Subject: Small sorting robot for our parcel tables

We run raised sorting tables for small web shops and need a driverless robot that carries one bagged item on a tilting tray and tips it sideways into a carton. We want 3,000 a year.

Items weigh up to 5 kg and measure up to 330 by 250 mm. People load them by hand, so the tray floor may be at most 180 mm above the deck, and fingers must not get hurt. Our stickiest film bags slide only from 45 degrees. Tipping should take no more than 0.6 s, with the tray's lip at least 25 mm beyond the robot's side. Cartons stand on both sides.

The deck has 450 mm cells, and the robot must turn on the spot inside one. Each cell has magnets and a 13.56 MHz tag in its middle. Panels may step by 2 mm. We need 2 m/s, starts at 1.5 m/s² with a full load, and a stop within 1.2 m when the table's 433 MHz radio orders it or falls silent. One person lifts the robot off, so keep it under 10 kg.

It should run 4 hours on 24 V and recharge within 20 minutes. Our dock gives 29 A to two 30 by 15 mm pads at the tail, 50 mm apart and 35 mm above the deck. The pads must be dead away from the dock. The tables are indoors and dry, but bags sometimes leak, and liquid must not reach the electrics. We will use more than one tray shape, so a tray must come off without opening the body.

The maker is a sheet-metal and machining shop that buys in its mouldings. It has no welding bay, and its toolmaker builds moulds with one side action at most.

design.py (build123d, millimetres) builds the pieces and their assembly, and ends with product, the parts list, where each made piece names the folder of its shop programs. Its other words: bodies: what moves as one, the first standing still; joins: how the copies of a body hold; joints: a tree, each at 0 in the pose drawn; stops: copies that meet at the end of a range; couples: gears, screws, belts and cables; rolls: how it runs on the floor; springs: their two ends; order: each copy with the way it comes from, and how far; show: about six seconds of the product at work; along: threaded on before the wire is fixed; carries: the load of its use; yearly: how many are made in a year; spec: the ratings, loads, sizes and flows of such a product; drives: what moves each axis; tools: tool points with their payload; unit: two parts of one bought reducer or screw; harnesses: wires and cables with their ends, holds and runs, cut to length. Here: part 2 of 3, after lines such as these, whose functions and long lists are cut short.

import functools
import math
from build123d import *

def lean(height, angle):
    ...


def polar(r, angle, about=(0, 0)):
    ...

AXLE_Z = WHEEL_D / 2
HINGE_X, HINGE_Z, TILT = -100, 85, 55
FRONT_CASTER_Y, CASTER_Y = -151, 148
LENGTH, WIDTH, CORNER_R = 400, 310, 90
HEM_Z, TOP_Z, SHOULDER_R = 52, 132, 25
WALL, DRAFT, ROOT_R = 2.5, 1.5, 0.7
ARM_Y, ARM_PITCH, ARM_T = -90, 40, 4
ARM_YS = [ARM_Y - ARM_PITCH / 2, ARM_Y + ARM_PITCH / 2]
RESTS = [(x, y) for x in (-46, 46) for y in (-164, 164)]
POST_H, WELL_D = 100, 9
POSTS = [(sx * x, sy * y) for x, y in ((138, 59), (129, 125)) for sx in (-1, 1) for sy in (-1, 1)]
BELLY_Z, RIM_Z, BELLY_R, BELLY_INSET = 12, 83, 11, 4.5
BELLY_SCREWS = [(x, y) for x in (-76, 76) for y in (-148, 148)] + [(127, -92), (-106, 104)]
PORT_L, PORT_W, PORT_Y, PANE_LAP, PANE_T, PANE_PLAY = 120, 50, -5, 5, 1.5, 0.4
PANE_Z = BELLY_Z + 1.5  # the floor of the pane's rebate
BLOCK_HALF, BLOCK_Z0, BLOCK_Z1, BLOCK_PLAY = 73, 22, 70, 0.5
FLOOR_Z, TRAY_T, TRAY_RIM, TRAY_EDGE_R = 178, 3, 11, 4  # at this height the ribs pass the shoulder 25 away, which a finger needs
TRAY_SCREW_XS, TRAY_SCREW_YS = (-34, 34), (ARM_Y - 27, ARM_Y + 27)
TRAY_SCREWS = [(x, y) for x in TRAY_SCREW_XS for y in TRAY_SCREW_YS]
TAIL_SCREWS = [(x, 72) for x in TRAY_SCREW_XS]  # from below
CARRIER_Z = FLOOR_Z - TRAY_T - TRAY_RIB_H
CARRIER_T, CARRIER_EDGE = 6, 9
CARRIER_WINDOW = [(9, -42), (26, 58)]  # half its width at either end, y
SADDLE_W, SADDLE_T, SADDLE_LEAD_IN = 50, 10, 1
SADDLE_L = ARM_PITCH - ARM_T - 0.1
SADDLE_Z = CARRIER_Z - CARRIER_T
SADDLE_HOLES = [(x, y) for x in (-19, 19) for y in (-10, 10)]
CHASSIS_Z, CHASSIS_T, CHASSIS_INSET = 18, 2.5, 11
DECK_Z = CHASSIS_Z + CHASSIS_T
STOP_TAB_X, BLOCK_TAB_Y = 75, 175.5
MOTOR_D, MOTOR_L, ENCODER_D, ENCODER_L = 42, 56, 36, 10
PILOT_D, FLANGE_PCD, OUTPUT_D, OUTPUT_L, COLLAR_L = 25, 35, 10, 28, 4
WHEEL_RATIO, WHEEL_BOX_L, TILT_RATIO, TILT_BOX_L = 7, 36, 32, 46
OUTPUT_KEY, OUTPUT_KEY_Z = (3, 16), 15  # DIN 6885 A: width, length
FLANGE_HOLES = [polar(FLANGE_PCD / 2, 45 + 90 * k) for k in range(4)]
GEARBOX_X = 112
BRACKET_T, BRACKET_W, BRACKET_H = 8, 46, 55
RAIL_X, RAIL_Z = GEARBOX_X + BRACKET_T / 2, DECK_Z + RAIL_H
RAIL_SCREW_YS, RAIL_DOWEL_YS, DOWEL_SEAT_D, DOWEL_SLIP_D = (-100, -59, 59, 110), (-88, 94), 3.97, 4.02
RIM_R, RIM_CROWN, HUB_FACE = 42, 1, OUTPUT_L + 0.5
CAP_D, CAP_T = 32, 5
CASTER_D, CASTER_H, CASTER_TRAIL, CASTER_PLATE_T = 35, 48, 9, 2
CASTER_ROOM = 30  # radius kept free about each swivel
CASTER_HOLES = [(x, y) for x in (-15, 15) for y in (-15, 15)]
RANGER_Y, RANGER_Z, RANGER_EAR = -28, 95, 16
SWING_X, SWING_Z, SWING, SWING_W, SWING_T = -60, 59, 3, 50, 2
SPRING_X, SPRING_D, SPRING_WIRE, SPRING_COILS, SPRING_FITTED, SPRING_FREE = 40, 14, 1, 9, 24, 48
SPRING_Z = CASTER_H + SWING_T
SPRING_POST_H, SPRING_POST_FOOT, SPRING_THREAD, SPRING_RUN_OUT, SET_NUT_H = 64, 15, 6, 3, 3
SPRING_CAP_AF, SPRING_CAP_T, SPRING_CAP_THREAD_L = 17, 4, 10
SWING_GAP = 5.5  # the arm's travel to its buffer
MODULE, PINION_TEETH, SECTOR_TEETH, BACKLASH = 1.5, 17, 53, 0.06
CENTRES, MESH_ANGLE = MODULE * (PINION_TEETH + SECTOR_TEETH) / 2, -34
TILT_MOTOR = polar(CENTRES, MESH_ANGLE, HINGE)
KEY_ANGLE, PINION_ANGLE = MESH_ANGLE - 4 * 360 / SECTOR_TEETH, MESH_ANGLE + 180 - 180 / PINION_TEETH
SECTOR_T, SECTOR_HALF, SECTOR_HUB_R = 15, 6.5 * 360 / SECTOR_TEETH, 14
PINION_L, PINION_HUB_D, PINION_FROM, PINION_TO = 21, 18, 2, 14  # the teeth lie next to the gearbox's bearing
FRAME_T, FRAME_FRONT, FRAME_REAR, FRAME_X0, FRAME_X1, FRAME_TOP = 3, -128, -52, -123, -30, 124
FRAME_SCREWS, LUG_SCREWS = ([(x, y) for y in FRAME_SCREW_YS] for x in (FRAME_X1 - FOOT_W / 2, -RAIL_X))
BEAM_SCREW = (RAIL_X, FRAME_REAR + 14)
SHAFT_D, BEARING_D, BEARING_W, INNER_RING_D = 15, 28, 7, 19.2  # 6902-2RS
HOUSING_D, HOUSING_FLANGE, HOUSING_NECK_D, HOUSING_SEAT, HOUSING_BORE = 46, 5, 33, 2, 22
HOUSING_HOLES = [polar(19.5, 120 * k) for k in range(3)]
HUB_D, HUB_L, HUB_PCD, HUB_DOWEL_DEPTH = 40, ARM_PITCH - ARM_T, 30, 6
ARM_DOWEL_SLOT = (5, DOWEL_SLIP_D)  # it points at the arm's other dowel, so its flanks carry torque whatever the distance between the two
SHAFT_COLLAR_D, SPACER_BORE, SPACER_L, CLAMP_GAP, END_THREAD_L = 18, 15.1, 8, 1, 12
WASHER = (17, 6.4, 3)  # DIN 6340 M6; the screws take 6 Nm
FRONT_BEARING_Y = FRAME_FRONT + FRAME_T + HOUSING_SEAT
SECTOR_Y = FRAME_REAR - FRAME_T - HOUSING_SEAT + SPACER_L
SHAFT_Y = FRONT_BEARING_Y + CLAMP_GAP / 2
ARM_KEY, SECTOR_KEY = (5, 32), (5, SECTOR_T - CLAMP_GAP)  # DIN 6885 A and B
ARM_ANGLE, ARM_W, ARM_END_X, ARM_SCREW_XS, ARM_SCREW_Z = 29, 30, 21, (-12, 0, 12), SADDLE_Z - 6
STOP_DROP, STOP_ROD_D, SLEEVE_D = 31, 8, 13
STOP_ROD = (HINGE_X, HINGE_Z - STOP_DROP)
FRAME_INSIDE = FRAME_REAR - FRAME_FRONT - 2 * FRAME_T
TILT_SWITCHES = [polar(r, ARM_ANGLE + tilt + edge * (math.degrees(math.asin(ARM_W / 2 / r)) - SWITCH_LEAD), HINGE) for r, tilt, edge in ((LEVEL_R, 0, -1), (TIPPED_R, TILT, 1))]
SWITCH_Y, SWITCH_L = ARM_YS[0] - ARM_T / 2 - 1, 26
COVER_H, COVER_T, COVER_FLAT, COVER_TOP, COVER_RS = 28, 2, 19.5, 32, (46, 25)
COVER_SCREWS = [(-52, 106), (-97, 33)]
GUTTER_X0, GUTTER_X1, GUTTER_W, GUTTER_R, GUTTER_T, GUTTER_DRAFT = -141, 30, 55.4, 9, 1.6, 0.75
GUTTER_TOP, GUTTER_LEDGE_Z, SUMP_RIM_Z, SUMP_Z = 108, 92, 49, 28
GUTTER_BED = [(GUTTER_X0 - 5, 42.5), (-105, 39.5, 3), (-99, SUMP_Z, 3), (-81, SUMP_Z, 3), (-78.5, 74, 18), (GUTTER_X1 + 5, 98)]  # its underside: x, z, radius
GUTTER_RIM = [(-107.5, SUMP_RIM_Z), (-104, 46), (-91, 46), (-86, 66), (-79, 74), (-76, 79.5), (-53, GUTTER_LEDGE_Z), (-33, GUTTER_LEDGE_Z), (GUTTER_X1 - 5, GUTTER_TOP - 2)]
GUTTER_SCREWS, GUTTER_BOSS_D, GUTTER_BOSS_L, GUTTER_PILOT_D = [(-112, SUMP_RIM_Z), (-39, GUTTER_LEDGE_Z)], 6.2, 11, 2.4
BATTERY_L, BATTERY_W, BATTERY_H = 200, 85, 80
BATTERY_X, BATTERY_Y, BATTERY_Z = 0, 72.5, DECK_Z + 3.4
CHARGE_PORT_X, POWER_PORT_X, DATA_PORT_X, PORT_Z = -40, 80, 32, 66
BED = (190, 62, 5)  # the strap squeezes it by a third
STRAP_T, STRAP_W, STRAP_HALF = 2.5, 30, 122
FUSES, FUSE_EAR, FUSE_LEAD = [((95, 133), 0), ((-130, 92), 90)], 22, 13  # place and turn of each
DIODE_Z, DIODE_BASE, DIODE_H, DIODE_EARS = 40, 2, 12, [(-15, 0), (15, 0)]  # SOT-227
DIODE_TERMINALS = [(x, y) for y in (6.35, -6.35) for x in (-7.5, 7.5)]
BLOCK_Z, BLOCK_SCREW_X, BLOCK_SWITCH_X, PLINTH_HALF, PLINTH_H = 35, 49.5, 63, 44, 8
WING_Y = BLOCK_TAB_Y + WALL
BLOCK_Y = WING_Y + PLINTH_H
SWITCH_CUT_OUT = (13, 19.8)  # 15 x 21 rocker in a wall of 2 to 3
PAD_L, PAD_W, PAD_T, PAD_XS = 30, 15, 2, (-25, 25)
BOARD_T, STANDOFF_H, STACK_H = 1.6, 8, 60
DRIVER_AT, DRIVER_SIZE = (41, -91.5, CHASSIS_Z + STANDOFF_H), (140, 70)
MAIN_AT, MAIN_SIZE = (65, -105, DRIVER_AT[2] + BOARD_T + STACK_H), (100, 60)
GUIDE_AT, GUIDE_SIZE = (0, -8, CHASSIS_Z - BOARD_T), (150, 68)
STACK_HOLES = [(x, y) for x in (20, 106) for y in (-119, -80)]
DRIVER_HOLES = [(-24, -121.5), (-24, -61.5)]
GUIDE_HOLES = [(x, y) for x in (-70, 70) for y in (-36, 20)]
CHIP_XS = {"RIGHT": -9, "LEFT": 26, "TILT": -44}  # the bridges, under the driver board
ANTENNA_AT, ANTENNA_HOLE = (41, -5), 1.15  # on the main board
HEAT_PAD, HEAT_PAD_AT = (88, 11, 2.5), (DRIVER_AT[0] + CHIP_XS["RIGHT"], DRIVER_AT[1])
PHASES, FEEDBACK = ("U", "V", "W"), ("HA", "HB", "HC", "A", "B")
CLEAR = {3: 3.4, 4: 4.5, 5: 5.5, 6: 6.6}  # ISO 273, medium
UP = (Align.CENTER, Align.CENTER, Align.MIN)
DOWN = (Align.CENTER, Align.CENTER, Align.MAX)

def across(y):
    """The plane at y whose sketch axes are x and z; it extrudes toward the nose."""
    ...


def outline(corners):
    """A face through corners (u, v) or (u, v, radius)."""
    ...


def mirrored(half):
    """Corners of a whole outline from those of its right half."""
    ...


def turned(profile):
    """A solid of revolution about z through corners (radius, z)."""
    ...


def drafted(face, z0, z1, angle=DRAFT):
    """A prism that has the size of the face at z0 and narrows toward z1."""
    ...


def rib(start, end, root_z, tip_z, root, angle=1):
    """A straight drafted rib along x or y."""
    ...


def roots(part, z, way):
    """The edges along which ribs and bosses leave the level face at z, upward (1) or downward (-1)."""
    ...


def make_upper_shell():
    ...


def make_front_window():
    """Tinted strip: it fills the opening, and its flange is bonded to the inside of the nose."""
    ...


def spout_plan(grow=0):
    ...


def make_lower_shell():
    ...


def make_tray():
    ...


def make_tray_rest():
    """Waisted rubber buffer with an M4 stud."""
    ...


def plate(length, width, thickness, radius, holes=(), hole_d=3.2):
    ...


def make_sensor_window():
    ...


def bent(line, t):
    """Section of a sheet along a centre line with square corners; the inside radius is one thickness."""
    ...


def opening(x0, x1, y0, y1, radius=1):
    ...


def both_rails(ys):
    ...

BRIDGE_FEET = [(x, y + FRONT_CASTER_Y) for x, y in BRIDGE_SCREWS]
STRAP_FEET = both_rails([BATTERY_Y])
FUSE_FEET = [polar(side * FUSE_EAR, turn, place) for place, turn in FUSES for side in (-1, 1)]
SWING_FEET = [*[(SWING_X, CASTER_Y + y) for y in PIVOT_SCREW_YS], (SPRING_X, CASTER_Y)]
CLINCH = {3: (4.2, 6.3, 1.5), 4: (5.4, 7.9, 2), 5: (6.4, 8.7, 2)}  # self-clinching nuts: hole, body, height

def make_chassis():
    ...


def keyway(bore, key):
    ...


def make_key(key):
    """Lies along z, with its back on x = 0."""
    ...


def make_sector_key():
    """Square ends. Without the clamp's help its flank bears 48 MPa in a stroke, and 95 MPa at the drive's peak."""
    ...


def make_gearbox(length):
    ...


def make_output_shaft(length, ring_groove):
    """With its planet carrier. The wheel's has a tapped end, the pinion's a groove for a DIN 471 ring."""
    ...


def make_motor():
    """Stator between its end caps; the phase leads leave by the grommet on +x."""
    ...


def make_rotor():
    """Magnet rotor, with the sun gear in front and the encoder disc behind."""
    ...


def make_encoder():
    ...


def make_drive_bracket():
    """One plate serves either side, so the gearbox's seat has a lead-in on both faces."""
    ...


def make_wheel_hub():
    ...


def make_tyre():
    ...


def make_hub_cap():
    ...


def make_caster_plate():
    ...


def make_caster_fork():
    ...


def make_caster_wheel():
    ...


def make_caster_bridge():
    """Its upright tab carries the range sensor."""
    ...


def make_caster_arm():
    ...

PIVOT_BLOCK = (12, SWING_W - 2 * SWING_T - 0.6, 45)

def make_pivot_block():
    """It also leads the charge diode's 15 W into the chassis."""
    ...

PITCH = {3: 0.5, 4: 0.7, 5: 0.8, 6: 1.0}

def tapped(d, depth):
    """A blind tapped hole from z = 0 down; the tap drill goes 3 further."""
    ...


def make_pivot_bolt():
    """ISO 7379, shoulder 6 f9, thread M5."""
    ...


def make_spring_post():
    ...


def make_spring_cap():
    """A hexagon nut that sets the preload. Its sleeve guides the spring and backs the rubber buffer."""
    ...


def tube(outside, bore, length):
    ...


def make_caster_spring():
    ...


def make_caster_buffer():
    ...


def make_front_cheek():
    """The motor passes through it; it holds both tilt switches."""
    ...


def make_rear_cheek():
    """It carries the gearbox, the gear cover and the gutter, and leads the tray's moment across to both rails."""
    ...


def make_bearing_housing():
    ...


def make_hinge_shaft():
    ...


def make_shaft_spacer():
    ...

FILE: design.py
def gear_face(teeth):
    """Involute teeth of 20 degrees, the first on +x."""
    pitch, pressure = MODULE * teeth / 2, math.radians(20)
    base, tip, root = pitch * math.cos(pressure), pitch + MODULE, pitch - 1.25 * MODULE

    def half_angle(r):
        roll = math.acos(min(base / r, 1))
        return math.degrees((math.pi * MODULE / 2 - BACKLASH) / (2 * pitch) + math.tan(pressure) - pressure - math.tan(roll) + roll)

    start = base if base > root + 0.2 else root
    radii = [start + (tip - start) * k / 5 for k in range(6)]
    edges = []
    for middle in (360 * k / teeth for k in range(teeth)):
        for side in (-1, 1):
            edges.append(Edge.make_spline([Vector(polar(r, middle + side * half_angle(r))) for r in radii]))
            if start > root:
                edges.append(Edge.make_line(*[polar(r, middle + side * half_angle(r)) for r in (root, start)]))
        edges.append(Edge.make_three_point_arc(*[polar(tip, middle + side * half_angle(tip)) for side in (-1, 0, 1)]))
        edges.append(Edge.make_three_point_arc(*[polar(root, middle + a) for a in (half_angle(root), 180 / teeth, 360 / teeth - half_angle(root))]))
    return Face(Wire.combine(edges)[0])


def make_pinion():
    with BuildPart() as pinion:
        Cylinder(PINION_HUB_D / 2, PINION_L, align=UP)
        extrude(Pos(0, 0, PINION_FROM) * gear_face(PINION_TEETH), PINION_TO - PINION_FROM, dir=(0, 0, 1))
        with Locations(Rot(180, 0, 0)):
            CounterSinkHole(OUTPUT_D / 2, OUTPUT_D / 2 + 0.4, counter_sink_angle=90)
        add(keyway(OUTPUT_D, OUTPUT_KEY), mode=Mode.SUBTRACT)
    return pinion.part


def sector_blank():
    tip, root = MODULE * (SECTOR_TEETH / 2 + 1), MODULE * (SECTOR_TEETH / 2 - 1.25)
    half = [polar(SECTOR_HUB_R - 0.2, 105), polar(root - 3, SECTOR_HALF), polar(2 * tip, SECTOR_HALF)]
    with BuildSketch(mode=Mode.PRIVATE) as blank:
        add(outline([*half, *[(x, -y) for x, y in reversed(half)]]))
        Circle(tip, mode=Mode.INTERSECT)
        Circle(SECTOR_HUB_R)
    return blank.sketch.face()


def make_sector():
    with BuildPart() as sector:
        extrude(gear_face(SECTOR_TEETH), SECTOR_T, dir=(0, 0, 1))
        extrude(sector_blank(), SECTOR_T, dir=(0, 0, 1), mode=Mode.INTERSECT)
        with Locations(Rot(180, 0, 0)):
            CounterSinkHole(SHAFT_D / 2, SHAFT_D / 2 + 0.4, counter_sink_angle=90)
        add(keyway(SHAFT_D, SECTOR_KEY), mode=Mode.SUBTRACT)
    return sector.part


def hub_holes(turn=0):
    """Four screws and two dowels in either face of the hub, whose key lies at turn."""
    return [[polar(HUB_PCD / 2, turn + angle) for angle in angles] for angles in ((45, 135, 225, 315), (90, 270))]


(HUB_HOLES, HUB_DOWELS), (ARM_HOLES, (ARM_DOWEL_AT, ARM_SLOT_AT)) = hub_holes(), hub_holes(KEY_ANGLE)
ARM_SLOT_ANGLE = KEY_ANGLE + 90
ARM_HEAD_HOLES = [(x - HINGE_X, ARM_SCREW_Z - HINGE_Z) for x in ARM_SCREW_XS]


def make_arm_hub():
    r, depth = DOWEL_SEAT_D / 2, HUB_DOWEL_DEPTH
    dowel_seat = turned([(0, 0), (r, 0), (r, -depth - 1), (1.9, -depth - 1), (1.9, -depth - 2), (0, -depth - 3.1)])
    with BuildPart() as hub:
        Cylinder(HUB_D / 2, HUB_L)
        Hole(SHAFT_D / 2)
        chamfer(hub.edges().filter_by(GeomType.CIRCLE), 0.4)
        add(keyway(SHAFT_D, ARM_KEY), mode=Mode.SUBTRACT)
        for hole, places in ((tapped(4, 10), HUB_HOLES), (dowel_seat, HUB_DOWELS)):
            add([Rot(turn, 0, 0) * Pos(x, y, HUB_L / 2) * hole for turn in (0, 180) for x, y in places], mode=Mode.SUBTRACT)
    return hub.part


def arm(head_hole_d):
    """Drawn about the hinge. It is solid, so that no finger is caught where it sinks into its slot; its tail meets the stop sleeve when the tray is fully tipped."""
    tail = [(-SLEEVE_D / 2 - 10, 0), (-SLEEVE_D / 2 - 10, -STOP_DROP - 6, 4), (-SLEEVE_D / 2, -STOP_DROP - 6, 2), (-SLEEVE_D / 2, 0)]
    with BuildPart() as blade:
        with BuildSketch() as flat:
            Rectangle(WIDTH, ARM_W, rotation=ARM_ANGLE, align=(Align.MIN, Align.CENTER))
            with Locations((-SADDLE_W / 2 - HINGE_X, ARM_SCREW_Z - HINGE_Z - ARM_W / 2)):  # the head, beside the saddle
                Rectangle(WIDTH, WIDTH, align=Align.MIN)
            Rectangle(2 * (ARM_END_X - HINGE_X), 2 * (SADDLE_Z - HINGE_Z), mode=Mode.INTERSECT)
            fillet(flat.vertices().sort_by(Axis.X)[2:], 3)
            Circle(HUB_D / 2 + 1.5)
            add(Rot(0, 0, -TILT) * outline(tail))
            for d, places in ((SHAFT_COLLAR_D + 0.4, [(0, 0)]), (CLEAR[4], ARM_HOLES), (DOWEL_SLIP_D, [ARM_DOWEL_AT]), (head_hole_d, ARM_HEAD_HOLES)):
                with Locations(*places):
                    Circle(d / 2, mode=Mode.SUBTRACT)
            with Locations(ARM_SLOT_AT):
                SlotOverall(*ARM_DOWEL_SLOT, rotation=ARM_SLOT_ANGLE, mode=Mode.SUBTRACT)
        extrude(amount=ARM_T)
    return blade.part


def make_tray_arm():
    """The rear one, tapped for the carrier screws."""
    return arm(4)


def make_front_tray_arm():
    return arm(CLEAR[4])


def make_carrier():
    """A plate under the tray's ribs, from the arms to behind the parcel. Its top face is z = 0."""
    half, edge = max(TRAY_SCREW_XS) + CARRIER_EDGE, CARRIER_EDGE
    with BuildPart() as carrier:
        with BuildSketch():
            add(opening(-half, half, TRAY_SCREW_YS[0] - edge, TAIL_SCREWS[0][1] + edge, edge))
            add(outline(mirrored([(x, y, 8) for x, y in CARRIER_WINDOW])), mode=Mode.SUBTRACT)
            for d, places in ((CLINCH[5][0], TRAY_SCREWS), (CLEAR[4], TAIL_SCREWS + [(x, ARM_Y + y) for x, y in SADDLE_HOLES])):
                with Locations(*places):
                    Circle(d / 2, mode=Mode.SUBTRACT)
        extrude(amount=-CARRIER_T)
    return carrier.part


def make_saddle():
    """It drops between the arms until the carrier lies on them; three screws from the nose clamp it. Its top face is z = 0."""
    with BuildPart() as saddle:
        Box(SADDLE_W, SADDLE_L, SADDLE_T, align=DOWN)
        chamfer(saddle.edges().filter_by(Axis.X).group_by(Axis.Z)[0], SADDLE_LEAD_IN)
        with Locations(*SADDLE_HOLES):
            Hole(2)
        with Locations(*[(x, 0, ARM_SCREW_Z - SADDLE_Z) for x in ARM_SCREW_XS]):
            Cylinder(CLEAR[4] / 2, SADDLE_L, rotation=(90, 0, 0), mode=Mode.SUBTRACT)
    return saddle.part


def gutter_body(wall=0):
    """The trough with its spout, or the room a wall inside them, both drawn on above the rim."""
    half, (x0, _), (x1, _) = GUTTER_W / 2 - wall, GUTTER_BED[0], GUTTER_BED[-1]
    bed = outline([*GUTTER_BED, (x1, TOP_Z), (x0, TOP_Z)])
    side = Face(bed.outer_wire().offset_2d(-wall)) if wall else bed
    walls = drafted(opening(GUTTER_X0 + wall, GUTTER_X1 - wall, ARM_Y - half, ARM_Y + half, GUTTER_R - wall), GUTTER_TOP, SUMP_Z - 1, GUTTER_DRAFT)
    floor = Solid.extrude(across(ARM_Y + GUTTER_W) * side, (0, -2 * GUTTER_W, 0))
    trough = (walls & floor).solid()
    return trough.fillet(ROOT_R + GUTTER_T - wall, new_edges(walls, floor, combined=trough)) + drafted(spout_plan(-wall), SUMP_Z + GUTTER_T, BELLY_Z)


def above_gutter():
    """All that lies over the rim, which passes under the stop sleeve, the hub and the arms."""
    (_, z0), (_, z1) = GUTTER_RIM[0], GUTTER_RIM[-1]
    return Solid.extrude(across(0) * outline([(-WIDTH, z0), *GUTTER_RIM, (WIDTH, z1), (WIDTH, FLOOR_Z), (-WIDTH, FLOOR_Z)]), (0, -LENGTH / 2, 0))


def gutter_bosses(d, taper):
    """Cones from the rear cheek through the gutter's wall; they have diameter d at the cheek."""
    return [Solid.make_cone(d / 2, d / 2 + lean(GUTTER_BOSS_L, taper), GUTTER_BOSS_L, Plane((x, FRAME_REAR - FRAME_T, z), x_dir=(1, 0, 0), z_dir=(0, -1, 0))) for x, z in GUTTER_SCREWS]


def make_gutter():
    """It lies under the whole of both arm slots, roofs the gearmotor, and drains through chassis and belly."""
    with BuildPart() as gutter:
        add(gutter_body())
        add(above_gutter(), mode=Mode.SUBTRACT)
        add(gutter_bosses(GUTTER_BOSS_D, 1))
        add([gutter_body(GUTTER_T), *gutter_bosses(GUTTER_PILOT_D, -0.5)], mode=Mode.SUBTRACT)
    return gutter.part


def make_stop_rod():
    with BuildPart() as rod:
        Cylinder(STOP_ROD_D / 2, FRAME_INSIDE)
        add([Rot(turn, 0, 0) * Pos(0, 0, FRAME_INSIDE / 2) * tapped(4, 10) for turn in (0, 180)], mode=Mode.SUBTRACT)
    return rod.part


SLEEVE_L = FRAME_INSIDE - 2


def make_stop_sleeve():
    return tube(SLEEVE_D, STOP_ROD_D - 0.2, SLEEVE_L)


def cover_plan(inset):
    """Round the sector and the gearbox screws, about the hinge; seen from the tail, so that y is down."""
    big, small, turn = COVER_RS[0] - inset, COVER_RS[1] - inset, -MESH_ANGLE
    flank, motor = math.degrees(math.acos((big - small) / CENTRES)), polar(CENTRES, turn)
    with BuildSketch(mode=Mode.PRIVATE) as plan:
        with BuildLine():
            wide = ThreePointArc(polar(big, turn + flank), polar(big, turn + 180), polar(big, turn - flank))
            narrow = ThreePointArc(polar(small, turn - flank, motor), polar(small, turn, motor), polar(small, turn + flank, motor))
            Line(wide @ 1, narrow @ 0)
            Line(narrow @ 1, wide @ 0)
        make_face()
        with Locations((inset - COVER_FLAT, inset - COVER_TOP)):  # flat beside the wheel and under the shoulder
            Rectangle(WIDTH, WIDTH, align=Align.MIN, mode=Mode.INTERSECT)
        fillet({*plan.vertices().group_by(Axis.X)[0], *plan.vertices().group_by(Axis.Y)[0]}, 7 - inset)
    return plan.sketch.face()


COVER_EARS = [(x - HINGE_X, HINGE_Z - z) for x, z in COVER_SCREWS]


def cover_body(wall=0):
    body = drafted(cover_plan(wall), 0, COVER_H - wall)
    return body.fillet(3 - wall, body.edges().group_by(Axis.Z)[-1])


def make_gear_cover():
    with BuildPart() as cover:
        add(cover_body())
        with BuildSketch():
            for ear in COVER_EARS:
                SlotCenterPoint(Vector(ear) * 0.8, ear, 10)
            with Locations(*COVER_EARS):
                Circle(CLEAR[3] / 2, mode=Mode.SUBTRACT)
        extrude(amount=COVER_T)
        add(cover_body(COVER_T), mode=Mode.SUBTRACT)
        fillet(roots(cover.part, COVER_T, 1), ROOT_R)
    return cover.part


def make_tilt_switch():
    """Inductive, M8 x 1; its face is z = 0."""
    with BuildPart() as switch:
        add(turned([(0, 0), (3.3, 0), (3.3, 0.5), (4, 0.5), (4, SWITCH_L - 4), (3, SWITCH_L - 4), (2.5, SWITCH_L), (0, SWITCH_L)]))
    return switch.part


# ======================================================================== Electrics
def make_battery():
    """With its SB50 charge and XT60 power sockets behind, and its data socket in front."""
    with BuildPart() as pack:
        Box(BATTERY_L, BATTERY_W, BATTERY_H, align=UP)
        fillet(pack.edges(), 3)
        for x, side, width, height, depth in ((CHARGE_PORT_X, 1, 36, 16.5, 15.5), (POWER_PORT_X, 1, 16, 8.7, 8.5), (DATA_PORT_X, -1, 10.2, 4.9, 5)):
            with BuildSketch(Plane((x, side * (BATTERY_W / 2 + 2), PORT_Z), x_dir=(1, 0, 0), z_dir=(0, -side, 0))):
                Rectangle(width + 3, height + 3)
            extrude(amount=2)
            with Locations((x, side * (BATTERY_W / 2 + 2), PORT_Z)):
                Box(width, 2 * depth, height, mode=Mode.SUBTRACT)
            if side > 0:  # the web between both poles
                with Locations((x, BATTERY_W / 2 + 2 - depth / 2, PORT_Z)):
                    Box(1, depth, height)
    return pack.part


def make_battery_bed():
    return plate(*BED, 4)


def make_battery_strap():
    t = STRAP_T
    leg, top = BATTERY_L / 2 + 0.5 + t / 2, BATTERY_Z + BATTERY_H - RAIL_Z + t / 2
    with BuildPart() as strap:
        extrude(Plane.XZ * bent(mirrored([(STRAP_HALF, t / 2), (leg, t / 2), (leg, top)]), t), STRAP_W / 2, both=True)
        ends = strap.edges().filter_by(Axis.Z).group_by(Axis.X)
        fillet(ends[0] + ends[-1], 4)
        with Locations((-RAIL_X, 0), (RAIL_X, 0)):
            Hole(CLEAR[4] / 2)
    return strap.part


def make_fuse_holder():
    """With its blade fuse, and two moulded-in leads on top."""
    with BuildPart() as holder:
        add(plate(2 * FUSE_EAR + 8, 13, 3, 3, [(-FUSE_EAR, 0), (FUSE_EAR, 0)], CLEAR[3]))
        add(plate(2 * FUSE_LEAD + 9, 13, 16, 2))
        add(plate(18, 5, 22, 1))
    return holder.part


def make_charge_diode():
    """SOT-227, with an insulated base; one of its two diodes is used."""
    with BuildPart() as diode:
        add(plate(31, 25, DIODE_H - 3, 2))
        with Locations(*DIODE_EARS):
            Hole(4.3)
        add(plate(38, 25, DIODE_BASE, 6, DIODE_EARS, 4.3))
        with Locations(*[(x, y, DIODE_H) for x, y in DIODE_TERMINALS]):
            Cylinder(4.5, 3, align=DOWN)
            Hole(2, 8)
    return diode.part


def block_openings():
    """In the wings: the switch's snap-in cut-out, three vents, two screw holes, and the way for a socket to the pivot nut."""
    x, y = (size / 2 for size in SWITCH_CUT_OUT)
    windows = [opening(BLOCK_SWITCH_X - x, BLOCK_SWITCH_X + x, -y, y, 0.2)] + [opening(x - 1.2, x + 1.2, -8, 8) for x in (-BLOCK_SWITCH_X - 5, -BLOCK_SWITCH_X, 5 - BLOCK_SWITCH_X)]
    holes = [(-BLOCK_SCREW_X, 0, CLEAR[3]), (BLOCK_SCREW_X, 0, CLEAR[3]), (SWING_X, BLOCK_Z - SWING_Z, 13)]
    windows += [Pos(x, y) * Face(Wire.make_circle(d / 2)) for x, y, d in holes]
    return [Solid.extrude(Pos(0, 0, -PLINTH_H) * window, (0, 0, -WALL)) for window in windows]


def block_channel():
    """The room behind the plinth, in which the lugs and their wires rise."""
    section = outline(mirrored([(PLINTH_HALF - WALL + 0.3, -PLINTH_H - WALL), (PLINTH_HALF - WALL, -WALL, ROOT_R)]))
    return Solid.extrude(across(100) * section, (0, -200, 0))


def make_contact_block():
    """It closes the tail. The plinth's face is z = 0, and the switch lies back beside it; a frame round each pad keeps it from turning, and a rib keeps a flat thing from touching both."""
    foot = -PLINTH_H - WALL
    with BuildPart() as block:
        extrude(Plane.XZ * outline(mirrored([(BLOCK_HALF + 1, foot), (BLOCK_HALF + 1, -PLINTH_H), (PLINTH_HALF + 0.3, -PLINTH_H, 1), (PLINTH_HALF, 0, 2)])), 50, both=True)
        add(drafted(opening(-BLOCK_HALF, BLOCK_HALF, BLOCK_Z - BLOCK_Z1, BLOCK_Z - BLOCK_Z0, 2), foot, 0), mode=Mode.INTERSECT)
        add(block_channel(), mode=Mode.SUBTRACT)
        with BuildSketch():
            with Locations(*[(x, 0) for x in PAD_XS]):
                RectangleRounded(PAD_L + 3, PAD_W + 3, 3.5)
                RectangleRounded(PAD_L + 0.3, PAD_W + 0.3, 2.1, mode=Mode.SUBTRACT)
        extrude(amount=1)
        add([rib((0, -28), (0, 9), -1, -9, 1.8), rib((2 - PLINTH_HALF, 9), (PLINTH_HALF - 2, 9), -1, -7, 1.8), rib((0, -9), (0, 9), -0.5, PAD_T + 2, 1.8)])
        add(block_openings(), mode=Mode.SUBTRACT)
        with Locations(*[(x, 0) for x in PAD_XS]):
            Hole(CLEAR[4] / 2)
    return block.part


def make_charging_contact():
    return plate(PAD_L, PAD_W, PAD_T, 2, [(0, 0)], 4)


def make_main_switch():
    """Snap-in rocker with two 4.8 tabs; the panel's face is z = 0."""
    with BuildPart() as switch:
        add(plate(15, 21, 2, 1))
        Box(12.8, 19.2, 11, align=DOWN)
        extrude(Plane.YZ * outline([(-8, 2), (8, 2), (8, 5), (0, 3), (-8, 3)]), 5, both=True)
        extrude(Plane.YZ * outline(mirrored([(9.4, -8), (10.4, -WALL - 0.05)])), 2, both=True)
        with Locations((0, -3.5, -11), (0, 3.5, -11)):
            Box(4.8, 0.8, 6, align=DOWN)
    return switch.part


def make_range_sensor():
    """Looks along z; its socket is in its back."""
    with BuildPart() as sensor:
        add(plate(2 * RANGER_EAR + 8, 10, 2, 4, [(-RANGER_EAR, 0), (RANGER_EAR, 0)]))
        add(plate(24, 14, 13, 3))
        with Locations((-5.5, 0, 13), (5.5, 0, 13)):
            Hole(4.2, 1)
        with Locations((0, -2, 0)):
            Box(10.2, 4.9, 10, mode=Mode.SUBTRACT)
    return sensor.part


def board_holes(at, holes):
    return [(x - at[0], y - at[1]) for x, y in holes]


def make_driver_board():
    """Notched round the front caster."""
    with BuildPart() as board:
        add(plate(*DRIVER_SIZE, BOARD_T, 3, board_holes(DRIVER_AT, STACK_HOLES + DRIVER_HOLES)))
        with Locations(*board_holes(DRIVER_AT, [(0, FRONT_CASTER_Y)])):
            Hole(CASTER_ROOM)
    return board.part


def make_main_board():
    with BuildPart() as board:
        add(plate(*MAIN_SIZE, BOARD_T, 3, board_holes(MAIN_AT, STACK_HOLES)))
        with Locations(ANTENNA_AT):
            Hole(ANTENNA_HOLE / 2)
    return board.part


def make_radio_antenna():
    """A helix in its sleeve; it stands on the main board."""
    with BuildPart() as antenna:
        add(turned([(0, -3), (0.5, -3), (0.5, 0), (2.75, 0), (2.75, 28, 1), (0, 28)]))
    return antenna.part


def make_guidance_board():
    return plate(*GUIDE_SIZE, BOARD_T, 3, board_holes(GUIDE_AT, GUIDE_HOLES))


def make_bridge_chip():
    """HSSOP-36; its heat slug looks away from the board."""
    with BuildPart() as chip:
        Box(15.9, 11, 3.5, align=UP)
        Box(11.4, 14.2, 0.3, align=UP)
    return chip.part


def make_heat_pad():
    return plate(*HEAT_PAD, 2)


def make_tie_mount():
    """Self-adhesive; the bundle runs along x."""
    with BuildPart() as mount:
        add(plate(13, 13, 1.2, 2))
        Box(7, 4, 4, align=UP)
        with Locations((0, 0, 1.2)):
            Box(4, 4, 1.6, align=UP, mode=Mode.SUBTRACT)
    return mount.part


# ======================================================================== Standard parts
def hexagon(across_flats):
    return outline([polar(across_flats / math.sqrt(3), 60 * k) for k in range(6)])


def hex_socket(across_flats, top, depth):
    return Solid.extrude(Pos(0, 0, top) * hexagon(across_flats), (0, 0, -depth))


def screw(d, length, head, socket):
    top = head[-1][1]
    with BuildPart() as part:
        add(turned([(0, -length), (d / 2 - 0.4, -length), (d / 2, 0.4 - length), *head, (0, top)]))
        add(hex_socket(socket, top, 0.35 * d), mode=Mode.SUBTRACT)
    return part.part


def make_cap_screw(d, length):
    r, socket = {3: (2.75, 2.5), 4: (3.5, 3)}[d]
    return screw(d, length, [(d / 2, 0), (r, 0), (r, d - 0.3), (r - 0.3, d)], socket)


def make_button_screw(d, length):
    r, socket = {3: (2.85, 2), 4: (3.8, 2.5), 5: (4.75, 3), 6: (5.25, 4)}[d]
    return screw(d, length, [(d / 2, 0), (r, 0), (r, 0.08 * d), (0.82 * r, 0.34 * d), (0.42 * d, 0.55 * d)], socket)


def make_countersunk_screw(d, length):
    return screw(d, length, [(d / 2, -0.62 * d), (1.12 * d, 0)], d / 2 + 0.5)


def make_clinch_nut(d):
    shank, body, height = CLINCH[d]
    with BuildPart() as nut:
        add(turned([(d / 2, -0.9), (shank / 2, -0.9), (shank / 2, 0), (body / 2, 0), (body / 2, height), (d / 2, height)]))
    return nut.part


def make_nut(d, across_flats, height):
    with BuildPart() as nut:
        extrude(hexagon(across_flats), height)
        Hole(d / 2)
    return nut.part


def make_shell_post():
    with BuildPart() as post:
        extrude(hexagon(7), POST_H)
        with Locations((0, 0, 0), (0, 0, POST_H)):
            Hole(2, 12)
    return post.part


def make_board_spacer():
    with BuildPart() as spacer:
        extrude(hexagon(5.5), STACK_H)
        Cylinder(1.5, 6, align=DOWN)
        with Locations((0, 0, STACK_H)):
            Hole(1.5, 8)
    return spacer.part


def make_insert():
    with BuildPart() as insert:
        Cylinder(2.5, 6, align=DOWN)
        Hole(2)
    return insert.part


def make_pin(d, length):
    with BuildPart() as pin:
        Cylinder(d / 2, length, align=UP)
        chamfer(pin.edges().sort_by(Axis.Z)[-1], 0.4)
    return pin.part


def make_circlip(groove_d):
    """DIN 471, with its gap between two lugs."""
    with BuildPart() as clip:
        with BuildSketch():
            Circle(groove_d / 2 + 1.9)
            with Locations((groove_d / 2 + 1.2, -2.1), (groove_d / 2 + 1.2, 2.1)):
                Circle(1.7)
                Circle(0.7, mode=Mode.SUBTRACT)
            Circle(groove_d / 2, mode=Mode.SUBTRACT)
            Rectangle(groove_d, 1.2, align=(Align.MIN, Align.CENTER), mode=Mode.SUBTRACT)
        extrude(amount=1)
    return clip.part


def make_tapping_screw(d, length):
    """Pan head, for plastics."""
    with BuildPart() as part:
        add(turned([(0, -length), (0.1 * d, -length), (d / 2, 0.8 * d - length), (d / 2, 0), (0.94 * d, 0), (0.94 * d, 0.48 * d), (0.64 * d, 0.83 * d), (0, 0.83 * d)]))
    return part.part


# ======================================================================== Places
ABOVE, BELOW, AHEAD, BEHIND, LEFT, RIGHT = (0, 0, 1), (0, 0, -1), (0, -1, 0), (0, 1, 0), (1, 0, 0), (-1, 0, 0)


def at(x, y, z, way=ABOVE, x_dir=LEFT):
    return Location(Plane((x, y, z), x_dir=x_dir, z_dir=way))


def slant(angle):
    """A direction square to the hinge."""
    x, z = polar(1, angle)
    return (x, 0, z)


def on_hinge(y, way=BEHIND, angle=0):
    return at(HINGE_X, y, HINGE_Z, way, slant(angle))


def level(points, z, way=ABOVE):
    return [at(x, y, z, way) for x, y in points]


def upright(points, y, way):
    return [at(x, y, z, way) for x, z in points]


def keyed(shaft_d, key, z=0):
    return Pos(shaft_d / 2 - 0.6 * key[0], 0, z)


DRIVES = [at(GEARBOX_X, 0, AXLE_Z, LEFT, AHEAD), at(-GEARBOX_X, 0, AXLE_Z, RIGHT, AHEAD)]
TILT_DRIVE = at(TILT_MOTOR[0], FRAME_REAR - FRAME_T, TILT_MOTOR[1], BEHIND)
TILT_OUTPUT = TILT_DRIVE * Rot(0, 0, -PINION_ANGLE)
HOUSINGS = [on_hinge(FRAME_FRONT + FRAME_T), on_hinge(FRAME_REAR - FRAME_T, AHEAD)]
SHAFT_ENDS = [on_hinge(FRONT_BEARING_Y, AHEAD), on_hinge(SECTOR_Y + SECTOR_T)]
CASTERS = [Pos(0, FRONT_CASTER_Y), Pos(0, CASTER_Y)]
ARM_FACES = [on_hinge(ARM_YS[0] - ARM_T / 2, AHEAD, KEY_ANGLE), on_hinge(ARM_YS[1] + ARM_T / 2, BEHIND, KEY_ANGLE)]
RANGER_FACE = RANGER_Y + FRONT_CASTER_Y
RANGER_EARS = [(-RANGER_EAR, RANGER_Z), (RANGER_EAR, RANGER_Z)]
BLOCK_SCREWS = [(-BLOCK_SCREW_X, BLOCK_Z), (BLOCK_SCREW_X, BLOCK_Z)]
PADS = [(x, BLOCK_Z) for x in PAD_XS]
LUG_Y = BLOCK_Y - WALL - 3.2
BATTERY_TOP = BATTERY_Z + BATTERY_H
FUSE_HOLDERS = [Pos(*place, DECK_Z) * Rot(0, 0, turn) for place, turn in FUSES]
DIODE = at(SWING_X - PIVOT_BLOCK[0] / 2, CASTER_Y, DIODE_Z, RIGHT, AHEAD)
TIE_MOUNTS = [at(88, BATTERY_Y, BATTERY_TOP + STRAP_T, ABOVE, AHEAD), at(-66, FRAME_FRONT, 111, AHEAD)]

if __name__ == "__main__":
    m3_nut, m4_nut, m5_nut = (make_clinch_nut(d) for d in (3, 4, 5))
    button_m3x6, button_m3x8, button_m4x8, button_m4x10, button_m4x12 = (make_button_screw(*size) for size in ((3, 6), (3, 8), (4, 8), (4, 10), (4, 12)))
    button_m4x20, button_m5x8, button_m6x12 = (make_button_screw(*size) for size in ((4, 20), (5, 8), (6, 12)))
    cap_m3x10, cap_m4x16, cap_m4x45 = (make_cap_screw(*size) for size in ((3, 10), (4, 16), (4, 45)))
    sunk_m4x12, sunk_m5x20, tapping_screw = make_countersunk_screw(4, 12), make_countersunk_screw(5, 20), make_tapping_screw(3.5, 13)
    hex_m4, thin_m8, standoff, dowel, stud, insert = make_nut(4, 7, 3.2), make_nut(8, 13, 4), tube(4.2, 3, STANDOFF_H), make_pin(4, 10), make_pin(4, 15), make_insert()
    thin_m6, gutter_screw = make_nut(SPRING_THREAD, 10, SET_NUT_H), make_tapping_screw(2.9, 13)
    motor, rotor, encoder, output_key = make_motor(), make_rotor(), make_encoder(), make_key(OUTPUT_KEY)
    wheel_gearbox, wheel_shaft = make_gearbox(WHEEL_BOX_L), make_output_shaft(WHEEL_BOX_L, ring_groove=False)
    bracket, wheel_hub, tyre, hub_cap = make_drive_bracket(), make_wheel_hub(), make_tyre(), make_hub_cap()
    caster_plate, caster_fork, caster_wheel = make_caster_plate(), make_caster_fork(), make_caster_wheel()
    housing, shaft_spacer, washer, tilt_switch = make_bearing_housing(), make_shaft_spacer(), tube(*WASHER), make_tilt_switch()

    inner_ring, outer_ring, bridge_chip = tube(INNER_RING_D, SHAFT_D, BEARING_W), tube(BEARING_D, INNER_RING_D + 0.1, BEARING_W), make_bridge_chip()
    post, spacer, rest, contact, fuse_holder, tie_mount = make_shell_post(), make_board_spacer(), make_tray_rest(), make_charging_contact(), make_fuse_holder(), make_tie_mount()

    assembly = Compound(children=[
        make_chassis(),  # Chassis-1
        *[p * m3_nut for p in level(GUIDE_HOLES, DECK_Z) + level(FUSE_FEET, CHASSIS_Z, BELOW) + upright(BLOCK_SCREWS, BLOCK_TAB_Y - CHASSIS_T, AHEAD)],  # Chassis nut M3
        *[p * m4_nut for p in level(BELLY_SCREWS, DECK_Z) + level(BRIDGE_FEET, CHASSIS_Z, BELOW)],  # Chassis nut M4
        *[p * standoff for p in level(STACK_HOLES + DRIVER_HOLES, CHASSIS_Z)],  # Board standoff

        *[p * bracket for p in level(both_rails([0]), DECK_Z)],  # Drive bracket
        *[p * dowel for p in level(both_rails(RAIL_DOWEL_YS), CHASSIS_Z + 9.5, BELOW)],  # Bracket dowel
        *[p * button_m4x12 for p in level(both_rails(RAIL_SCREW_YS), CHASSIS_Z, BELOW)],  # Bracket screw
        *[p * wheel_gearbox for p in DRIVES],  # Wheel gearbox
        *[p * wheel_shaft for p in DRIVES],  # Wheel shaft
        *[p * Pos(0, 0, -WHEEL_BOX_L) * motor for p in DRIVES],  # Wheel motor
        *[p * Pos(0, 0, -WHEEL_BOX_L) * rotor for p in DRIVES],  # Wheel rotor
        *[p * Pos(0, 0, -WHEEL_BOX_L - MOTOR_L) * encoder for p in DRIVES],  # Wheel encoder
        *[p * Pos(x, y, BRACKET_T) * cap_m4x16 for p in DRIVES for x, y in FLANGE_HOLES],  # Wheel gearbox screw
        *[p * keyed(OUTPUT_D, OUTPUT_KEY, OUTPUT_KEY_Z) * output_key for p in [*DRIVES, TILT_OUTPUT]],  # Output key
        *[p * wheel_hub for p in DRIVES],  # Wheel hub
        *[p * tyre for p in DRIVES],  # Tyre
        *[p * Pos(0, 0, HUB_FACE) * hub_cap for p in DRIVES],  # Hub cap
        *[p * Pos(0, 0, HUB_FACE + CAP_T - 0.2) * sunk_m4x12 for p in DRIVES],  # Wheel screw

        CASTERS[0] * make_caster_bridge(),  # Caster bridge-1
        *[p * button_m4x8 for p in level(BRIDGE_FEET, DECK_Z + CHASSIS_T)],  # Bridge screw
        *[p * caster_plate for p in CASTERS],  # Caster plate
        *[p * caster_fork for p in CASTERS],  # Caster fork
        *[p * at(0, CASTER_TRAIL, CASTER_D / 2, LEFT, AHEAD) * caster_wheel for p in CASTERS],  # Caster wheel
        *[p * q * m4_nut for p, t in zip(CASTERS, (CHASSIS_T, SWING_T)) for q in level(CASTER_HOLES, CASTER_H + t)],  # Caster nut
        *[p * q * button_m4x8 for p in CASTERS for q in level(CASTER_HOLES, CASTER_H - CASTER_PLATE_T, BELOW)],  # Caster screw
        Pos(0, CASTER_Y) * make_caster_arm(),  # Caster arm-1
        Pos(SWING_X, CASTER_Y, DECK_Z) * make_pivot_block(),  # Pivot block-1
        at(SWING_X, CASTER_Y - SWING_W / 2, SWING_Z, AHEAD) * make_pivot_bolt(),  # Pivot bolt-1
        at(SWING_X, CASTER_Y + SWING_W / 2, SWING_Z, BEHIND) * make_nut(5, 8, 6.2),  # Pivot nut-1
        Pos(SPRING_X, CASTER_Y, DECK_Z) * make_spring_post(),  # Spring post-1
        Pos(SPRING_X, CASTER_Y, SPRING_Z) * make_caster_spring(),  # Caster spring-1
        Pos(SPRING_X, CASTER_Y, SPRING_Z + SWING_GAP) * make_caster_buffer(),  # Caster buffer-1
        Pos(SPRING_X, CASTER_Y, SPRING_Z + SPRING_FITTED) * make_spring_cap(),  # Spring cap-1
        *[Pos(SPRING_X, CASTER_Y, z) * thin_m6 for z in (CASTER_H - 2 * SET_NUT_H, CASTER_H - SET_NUT_H, SPRING_Z + SPRING_FITTED + SPRING_CAP_T)],  # Setting nut
        *[p * button_m4x10 for p in level(SWING_FEET, CHASSIS_Z, BELOW)],  # Suspension screw

        make_front_cheek(),  # Front cheek-1
        make_rear_cheek(),  # Rear cheek-1
        *[p * m5_nut for p in level(FRAME_SCREWS, DECK_Z + FRAME_T)],  # Frame nut
        *[p * button_m5x8 for p in level(FRAME_SCREWS, CHASSIS_Z, BELOW)],  # Frame screw
        *[p * m4_nut for p in level(LUG_SCREWS, RAIL_Z + FRAME_T)],  # Lug nut
        *[p * button_m4x20 for p in level(LUG_SCREWS, CHASSIS_Z, BELOW)],  # Lug screw
        Pos(*BEAM_SCREW, RAIL_Z + FRAME_T) * button_m4x12,  # Beam screw-1
        *[p * housing for p in HOUSINGS],  # Bearing housing
        *[p * q * m3_nut for p in HOUSINGS for q in level(HOUSING_HOLES, -FRAME_T, BELOW)],  # Housing nut
        *[p * q * cap_m3x10 for p in HOUSINGS for q in level(HOUSING_HOLES, HOUSING_FLANGE)],  # Housing screw
        *[p * Pos(0, 0, HOUSING_SEAT) * outer_ring for p in HOUSINGS],  # Bearing outer ring
        *[p * Pos(0, 0, HOUSING_SEAT) * inner_ring for p in HOUSINGS],  # Bearing inner ring
        on_hinge(SHAFT_Y, angle=KEY_ANGLE) * make_hinge_shaft(),  # Hinge shaft-1
        *[on_hinge(y) * shaft_spacer for y in (FRONT_BEARING_Y + BEARING_W, SECTOR_Y - SPACER_L)],  # Shaft spacer
        *[p * washer for p in SHAFT_ENDS],  # Shaft washer
        *[p * Pos(0, 0, WASHER[2]) * button_m6x12 for p in SHAFT_ENDS],  # Shaft screw
        on_hinge(ARM_Y, angle=KEY_ANGLE) * keyed(SHAFT_D, ARM_KEY) * make_key(ARM_KEY),  # Arm key-1
        on_hinge(ARM_Y, angle=KEY_ANGLE) * make_arm_hub(),  # Arm hub-1
        *[p * q * dowel for p in ARM_FACES for q in level(HUB_DOWELS, -ARM_T - HUB_DOWEL_DEPTH)],  # Arm dowel
        on_hinge(ARM_YS[0] + ARM_T / 2, AHEAD) * make_front_tray_arm(),  # Front tray arm-1
        on_hinge(ARM_YS[1] + ARM_T / 2, AHEAD) * make_tray_arm(),  # Tray arm-1
        *[p * q * button_m4x12 for p in ARM_FACES for q in level(HUB_HOLES, 0)],  # Arm screw
        on_hinge(SECTOR_Y, angle=KEY_ANGLE) * keyed(SHAFT_D, SECTOR_KEY, SECTOR_KEY[1] / 2) * make_sector_key(),  # Sector key-1
        on_hinge(SECTOR_Y, angle=KEY_ANGLE) * make_sector(),  # Sector-1
        TILT_DRIVE * make_gearbox(TILT_BOX_L),  # Tilt gearbox-1
        TILT_OUTPUT * make_output_shaft(TILT_BOX_L, ring_groove=True),  # Tilt output shaft-1
        TILT_DRIVE * Pos(0, 0, -TILT_BOX_L) * motor,  # Tilt motor-1
        TILT_DRIVE * Pos(0, 0, -TILT_BOX_L) * rotor,  # Tilt rotor-1
        TILT_DRIVE * Pos(0, 0, -TILT_BOX_L - MOTOR_L) * encoder,  # Tilt encoder-1
        *[TILT_DRIVE * p * button_m4x10 for p in level(FLANGE_HOLES, FRAME_T)],  # Tilt gearbox screw
        TILT_OUTPUT * Pos(0, 0, COLLAR_L) * make_pinion(),  # Pinion-1
        TILT_OUTPUT * Pos(0, 0, COLLAR_L + PINION_L) * make_circlip(9.6),  # Pinion circlip-1
        on_hinge(FRAME_REAR) * make_gear_cover(),  # Gear cover-1
        *[p * m3_nut for p in upright(COVER_SCREWS, FRAME_REAR - FRAME_T, AHEAD)],  # Cover nut
        *[p * button_m3x8 for p in upright(COVER_SCREWS, FRAME_REAR + COVER_T, BEHIND)],  # Cover screw
        at(STOP_ROD[0], (FRAME_FRONT + FRAME_REAR) / 2, STOP_ROD[1], BEHIND) * make_stop_rod(),  # Stop rod-1
        at(STOP_ROD[0], (FRAME_FRONT + FRAME_REAR - SLEEVE_L) / 2, STOP_ROD[1], BEHIND) * make_stop_sleeve(),  # Stop sleeve-1
        *[p * button_m4x10 for p in upright([STOP_ROD], FRAME_FRONT, AHEAD) + upright([STOP_ROD], FRAME_REAR, BEHIND)],  # Stop rod screw
        *[p * tilt_switch for p in upright(TILT_SWITCHES, SWITCH_Y, AHEAD)],  # Tilt switch
        *[p * Rot(0, 0, 30) * thin_m8 for p in upright(TILT_SWITCHES, FRAME_FRONT, AHEAD) + upright(TILT_SWITCHES, FRAME_FRONT + FRAME_T, BEHIND)],  # Switch nut
        make_gutter(),  # Gutter-1
        *[p * gutter_screw for p in upright(GUTTER_SCREWS, FRAME_REAR, BEHIND)],  # Gutter screw

        Pos(GUIDE_AT) * make_guidance_board(),  # Guidance board-1
        *[p * button_m3x6 for p in level(GUIDE_HOLES, GUIDE_AT[2], BELOW)],  # Guidance screw
        Pos(*HEAT_PAD_AT, DECK_Z) * make_heat_pad(),  # Thermal pad-1
        Pos(DRIVER_AT) * make_driver_board(),  # Driver board-1
        *[Pos(DRIVER_AT) * at(x, 0, 0, BELOW) * bridge_chip for x in CHIP_XS.values()],  # Bridge chip
        *[p * spacer for p in level(STACK_HOLES, DRIVER_AT[2] + BOARD_T)],  # Board spacer
        Pos(MAIN_AT) * make_main_board(),  # Main board-1
        Pos(MAIN_AT) * Pos(*ANTENNA_AT, BOARD_T) * make_radio_antenna(),  # Radio antenna-1
        *[p * button_m3x6 for p in level(DRIVER_HOLES, DRIVER_AT[2] + BOARD_T) + level(STACK_HOLES, MAIN_AT[2] + BOARD_T)],  # Board screw
        at(0, RANGER_FACE, RANGER_Z, AHEAD) * make_range_sensor(),  # Range sensor-1
        *[p * m3_nut for p in upright(RANGER_EARS, RANGER_FACE + CHASSIS_T, BEHIND)],  # Sensor nut
        *[p * button_m3x6 for p in upright(RANGER_EARS, RANGER_FACE - 2, AHEAD)],  # Sensor screw
        Pos(BATTERY_X, BATTERY_Y - 7, DECK_Z) * make_battery_bed(),  # Battery bed-1
        Pos(BATTERY_X, BATTERY_Y, BATTERY_Z) * make_battery(),  # Battery-1
        Pos(BATTERY_X, BATTERY_Y, RAIL_Z) * make_battery_strap(),  # Battery strap-1
        *[p * button_m4x12 for p in level(STRAP_FEET, RAIL_Z + STRAP_T)],  # Strap screw
        FUSE_HOLDERS[0] * fuse_holder,  # Main fuse-1
        FUSE_HOLDERS[1] * fuse_holder,  # Charge fuse-1
        *[p * button_m3x8 for p in level(FUSE_FEET, DECK_Z + 3)],  # Holder screw
        DIODE * make_charge_diode(),  # Charge diode-1
        *[DIODE * p * button_m4x10 for p in level(DIODE_EARS, DIODE_BASE)],  # Diode screw
        *[DIODE * p * button_m4x8 for p in level(DIODE_TERMINALS[:2], DIODE_H + 1)],  # Terminal screw
        at(0, BLOCK_Y, BLOCK_Z, BEHIND) * make_contact_block(),  # Contact block-1
        *[p * button_m3x8 for p in upright(BLOCK_SCREWS, WING_Y, BEHIND)],  # Block screw
        *[p * contact for p in upright(PADS, BLOCK_Y, BEHIND)],  # Charging contact
        *[p * stud for p in upright(PADS, BLOCK_Y + PAD_T, AHEAD)],  # Contact stud
        *[p * hex_m4 for p in upright(PADS, BLOCK_Y - WALL, AHEAD) + upright(PADS, LUG_Y - 1, AHEAD)],  # Contact nut
        at(BLOCK_SWITCH_X, WING_Y, BLOCK_Z, BEHIND) * make_main_switch(),  # Main switch-1
        *[p * tie_mount for p in TIE_MOUNTS],  # Tie mount

        make_lower_shell(),  # Lower shell-1
        Pos(0, PORT_Y, PANE_Z) * make_sensor_window(),  # Sensor window-1
        *[p * button_m4x8 for p in level(BELLY_SCREWS, CHASSIS_Z - WALL, BELOW)],  # Lower shell screw
        *[p * post for p in level(POSTS, DECK_Z)],  # Shell post
        *[p * button_m4x8 for p in level(POSTS, CHASSIS_Z, BELOW)],  # Post screw
        make_upper_shell(),  # Upper shell-1
        make_front_window(),  # Front window-1
        *[p * insert for p in level(RESTS, TOP_Z)],  # Rest insert
        *[p * rest for p in level(RESTS, TOP_Z)],  # Tray rest
        *[p * button_m4x8 for p in level(POSTS, DECK_Z + POST_H + WALL)],  # Upper shell screw
        Pos(0, 0, CARRIER_Z) * make_carrier(),  # Carrier-1
        *[p * m5_nut for p in level(TRAY_SCREWS, SADDLE_Z, BELOW)],  # Carrier nut
        Pos(0, ARM_Y, SADDLE_Z) * make_saddle(),  # Saddle-1
        *[Pos(0, ARM_Y) * p * button_m4x12 for p in level(SADDLE_HOLES, CARRIER_Z)],  # Saddle screw
        *[at(x, ARM_YS[0] - ARM_T / 2, ARM_SCREW_Z, AHEAD) * cap_m4x45 for x in ARM_SCREW_XS],  # Carrier screw
        make_tray(),  # Tray-1
        *[p * sunk_m5x20 for p in level(TRAY_SCREWS, FLOOR_Z - 0.2)],  # Tray screw
        *[p * tapping_screw for p in level(TAIL_SCREWS, SADDLE_Z, BELOW)],  # Tail screw
    ])


# ======================================================================== Product
def each(name, first, last=None):
    """Copies 1 to first of a piece, or first to last."""
    return [f"{name}-{k}" for k in (range(first, last + 1) if last else range(1, first + 1))]


def put(copies, way=None, travel=30):
    step = {"put": [copies] if isinstance(copies, str) else copies}
    return step | {"from": way, "travel": travel} if way else step


def group(name, *steps):
    return {"group": name, "steps": list(steps)}


def thread(d, start, end, male=False, pitch=None):
    return {"male": male, "d": d, "pitch": pitch or PITCH[d], "from": start, "to": end}


def made(name, material, finish, **more):
    return {name: {"folder": name.lower().replace(" ", "_"), "material": material, "finish": finish, **more}}


def bought(what, *names, **more):
    return {name: {"bought": what, **more} for name in names}


def joined(copies, to, how):
    return [[copy, to, how] for copy in copies]


def gearmotor(axis, ratio, shaft, box_grams, **shaft_words):
    unit = f"planetary gearbox {ratio}:1 with brushless servo motor 24 V 60 W 3000 rpm 0.19 Nm, Hall sensors and 1000-line encoder with open collectors, 42 mm"
    return (bought(unit, f"{axis} gearbox", finish="steel", material="steel", grams=box_grams, threads=[thread(4, (x, y, 0), (x, y, -10)) for x, y in FLANGE_HOLES])
            | bought(unit, shaft, finish="steel", material="steel", grams=0.55 * box_grams, **shaft_words)
            | bought(unit, f"{axis} motor", finish="black paint", material="steel", grams=290)
            | bought(unit, f"{axis} rotor", finish="steel", material="steel", grams=100)
            | bought(unit, f"{axis} encoder", finish="black plastic", material="PA6", grams=15))


def wheel_drive(k, outward):
    inward = tuple(-v for v in outward)
    return [group(f"wheel {k}", put(f"Wheel hub-{k}"), {"put": [f"Tyre-{k}"], "in_place": "poured"}),  # injection-moulded over the hub
            group(f"drive {k}", put(f"Drive bracket-{k}"), put(each("Bracket dowel", 2 * k - 1, 2 * k), BELOW),
                  put([f"Wheel {part}-{k}" for part in ("gearbox", "shaft", "motor", "rotor", "encoder")], inward, 70),
                  put(each("Wheel gearbox screw", 4 * k - 3, 4 * k), outward), {"put": [f"Output key-{k}"], "path": [[0, -3, 0], [30 * v for v in outward]]},
                  put(f"@wheel {k}", outward, 40), put(f"Hub cap-{k}", outward), put(f"Wheel screw-{k}", outward)),
            put(f"@drive {k}", ABOVE, 60), put(each("Bracket screw", 4 * k - 3, 4 * k), BELOW)]


def hinge(name, on, place, axis, **more):
    return {"name": name, "type": "hinge", "on": on, "moves": name, "at": place, "axis": axis, **more}


# Rails and what they feed:
#   24 V, 15 A fuse, 2.5 mm2: battery > main fuse > main switch > driver board J1 (Power) > soft start, which keeps the inrush under 5 A; 10.5 A with all three motors at their rating.
#   Charge, 29 A, 40 A fuse, 10 mm2: contact > charge diode > charge fuse > the battery's charge port (Dock, Charge plus, Charge). The diode keeps the contacts dead off the dock.
#   24 V logic, 1 A fuse: driver J8 > main board J1 (Link) > tilt switches on J4 and J5. 5 V and 3.3 V: converters on both boards; 12 V for the gates on the driver board.
#   Motors, 3.5 A and 5.5 A peak, from bridges rated 7 A and 12 A: right on driver J2, left on J4, tilt on J6; their Hall sensors and encoders, 5 V, on J3, J5 and J7.
#   Main board: guidance board on J2 (5 V, 0.2 A), battery data on J3, range sensor on J6 (5 V, 0.07 A); the antenna is soldered in at J7, so no lead goes to a shell.
#   Stop: the table's buttons act by radio. At a stop or radio silence the motors brake, then ENABLE in the Link drops. It also drops 24 ms after the processor hangs, under 18 V, or when the Link is lost.
#   Without ENABLE all bridges open and the motors are loaded, with or without the supply. A resistor lets a raised tray sink slowly. A current sink brakes the wheels with 26 N empty and 39 N laden:
#   from 2.2 m/s the robot stops in 0.9 to 1 m. The tyres pass that from a friction of about 0.4 when empty or full, and of 0.6 with a parcel just over 1 kg.
def socket(board, ref, **more):
    return {"board": f"{board} board-1", "ref": ref, **more}


def end(on, by, place, out, **more):
    return {"on": on, "by": by, "at": place, "out": out, **more}


def battery_port(by, x, side):
    return end("Battery-1", by, (BATTERY_X + x, BATTERY_Y + side * (BATTERY_W / 2 + 2), BATTERY_Z + PORT_Z), (0, side, 0), row=LEFT)


def fuse_lead(k, side):
    return end(("Main fuse-1", "Charge fuse-1")[k], "lead", tuple((FUSE_HOLDERS[k] * Pos(side * FUSE_LEAD, 0, 16)).position), ABOVE)


def diode_lug(k):
    """All four lugs of the charge leads are JST 8-4, for 6.6 to 10.5 mm2 on M4."""
    return end("Charge diode-1", "ring M4", tuple((DIODE * Pos(*DIODE_TERMINALS[k], DIODE_H)).position), ABOVE, row=RIGHT, mm2=10)


def contact_lug(k):
    return end(f"Contact nut-{k + 1}", "ring M4", (PAD_XS[k], LUG_Y, BLOCK_Z), ABOVE, row=AHEAD, mm2=10)


def switch_tab(side):
    return end("Main switch-1", "spade 4.8", (BLOCK_SWITCH_X, WING_Y - 17, BLOCK_Z + side * 3.5), AHEAD)


def tie(k, bundle_d):
    mount = Plane(TIE_MOUNTS[k])
    return {"tie": f"Tie mount-{k + 1}", "at": tuple(mount.from_local_coords((0, 0, 4 + bundle_d / 2))), "along": tuple(mount.x_dir)}


def lead(name, a, b, way, nets, size, amps, cover="sleeve", **more):
    """Pin for pin from end a to end b."""
    spare = iter(("yellow", "green", "blue", "white", "grey", "violet", "orange"))
    wires = [[net, f"a.{k}", f"b.{k}", f"{size} {'black' if net == 'GND' else 'red' if net[0] == '+' else next(spare)}", amps] for k, net in enumerate(nets, 1)]
    return {"name": name, "after": "Tie mount-2", "ends": {"a": a, "b": b}, "runs": [{"via": ["a", *way, "b"], "cover": cover}], "wires": wires, **more}


def motor_leads(axis, place, copy, refs, phase_way, feedback_way):
    out = tuple(Plane(place).x_dir)
    phases = end(copy.format("motor"), "lead", tuple((place * Pos(MOTOR_D / 2 + 1.5, 0, 6 - MOTOR_L)).position), out, pitch=2)
    feedback = end(copy.format("encoder"), "lead", tuple((place * Pos(ENCODER_D / 2 + 1.5, 0, 0.5 - MOTOR_L - ENCODER_L / 2)).position), out, pitch=0.8)
    sockets = [socket("Driver", ref, keyed=f"label {axis} on the sleeve") for ref in refs]
    return [lead(f"{axis} phases", phases, sockets[0], phase_way, [f"{axis.upper()}_{net}" for net in PHASES], "AWG20 silicone", 3.5),
            lead(f"{axis} feedback", feedback, sockets[1], feedback_way, ["+5V", "GND", *[f"{axis.upper()}_{net}" for net in FEEDBACK]], "AWG28", 0.05)]


def switch_lead(k, net, ref, way, **more):
    x, z = TILT_SWITCHES[k]
    ends = {"switch": end(f"Tilt switch-{k + 1}", "lead", (x, SWITCH_Y - SWITCH_L, z), AHEAD, pitch=1), "main": socket("Main", ref, keyed=f"label {ref} on the lead")}
    wires = [[name, f"switch.{pin}", f"main.{pin}", f"AWG26 {colour}", 0.02] for pin, (name, colour) in enumerate((("+24V", "brown"), (net, "black"), ("GND", "blue")), 1)]
    return {"name": f"{net.capitalize()} switch", "after": "Tie mount-2", "ends": ends, "runs": [["switch", *way, "main"]], "wires": wires, **more}


HARNESSES = [
    {"name": "Power", "after": "Tie mount-2",  # tied to the strap, and laid aside with it when the battery is changed
     "ends": {"battery": battery_port("XT60", POWER_PORT_X, 1), "fuse": fuse_lead(0, 1), "switch": switch_tab(1), "driver": socket("Driver", "J1")},
     "holds": {"t": tie(0, 6.7)},
     "runs": [["battery", 90, (96, 152, 82), (108, 138, 62), "fuse"], ["battery", 120, (82, 152, 100), (86, 134, 113), "t"],
              ["switch", 140, (66, 131, 50), (67, 124, 85), (74, 116, 111), "t"], {"via": ["t", 175, (90, -15, 108), (93, -58, 82), "driver"], "cover": "braid"}],
     "wires": [["BATTERY", "battery.2", "fuse.1", "2.5 mm2 silicone red", 11], ["GND", "battery.1", "driver.1", "2.5 mm2 silicone black", 11], ["+24V_IN", "switch.1", "driver.2", "2.5 mm2 silicone red", 11]]},
    {"name": "Switch feed", "after": "Tie mount-2", "ends": {"fuse": fuse_lead(0, -1), "switch": switch_tab(-1)},
     "runs": [["fuse", 90, (74, 128, 58), (57, 122, 46), (59, 130, 32), "switch"]], "wires": [["FUSED", "fuse.1", "switch.1", "2.5 mm2 silicone red", 11]]},
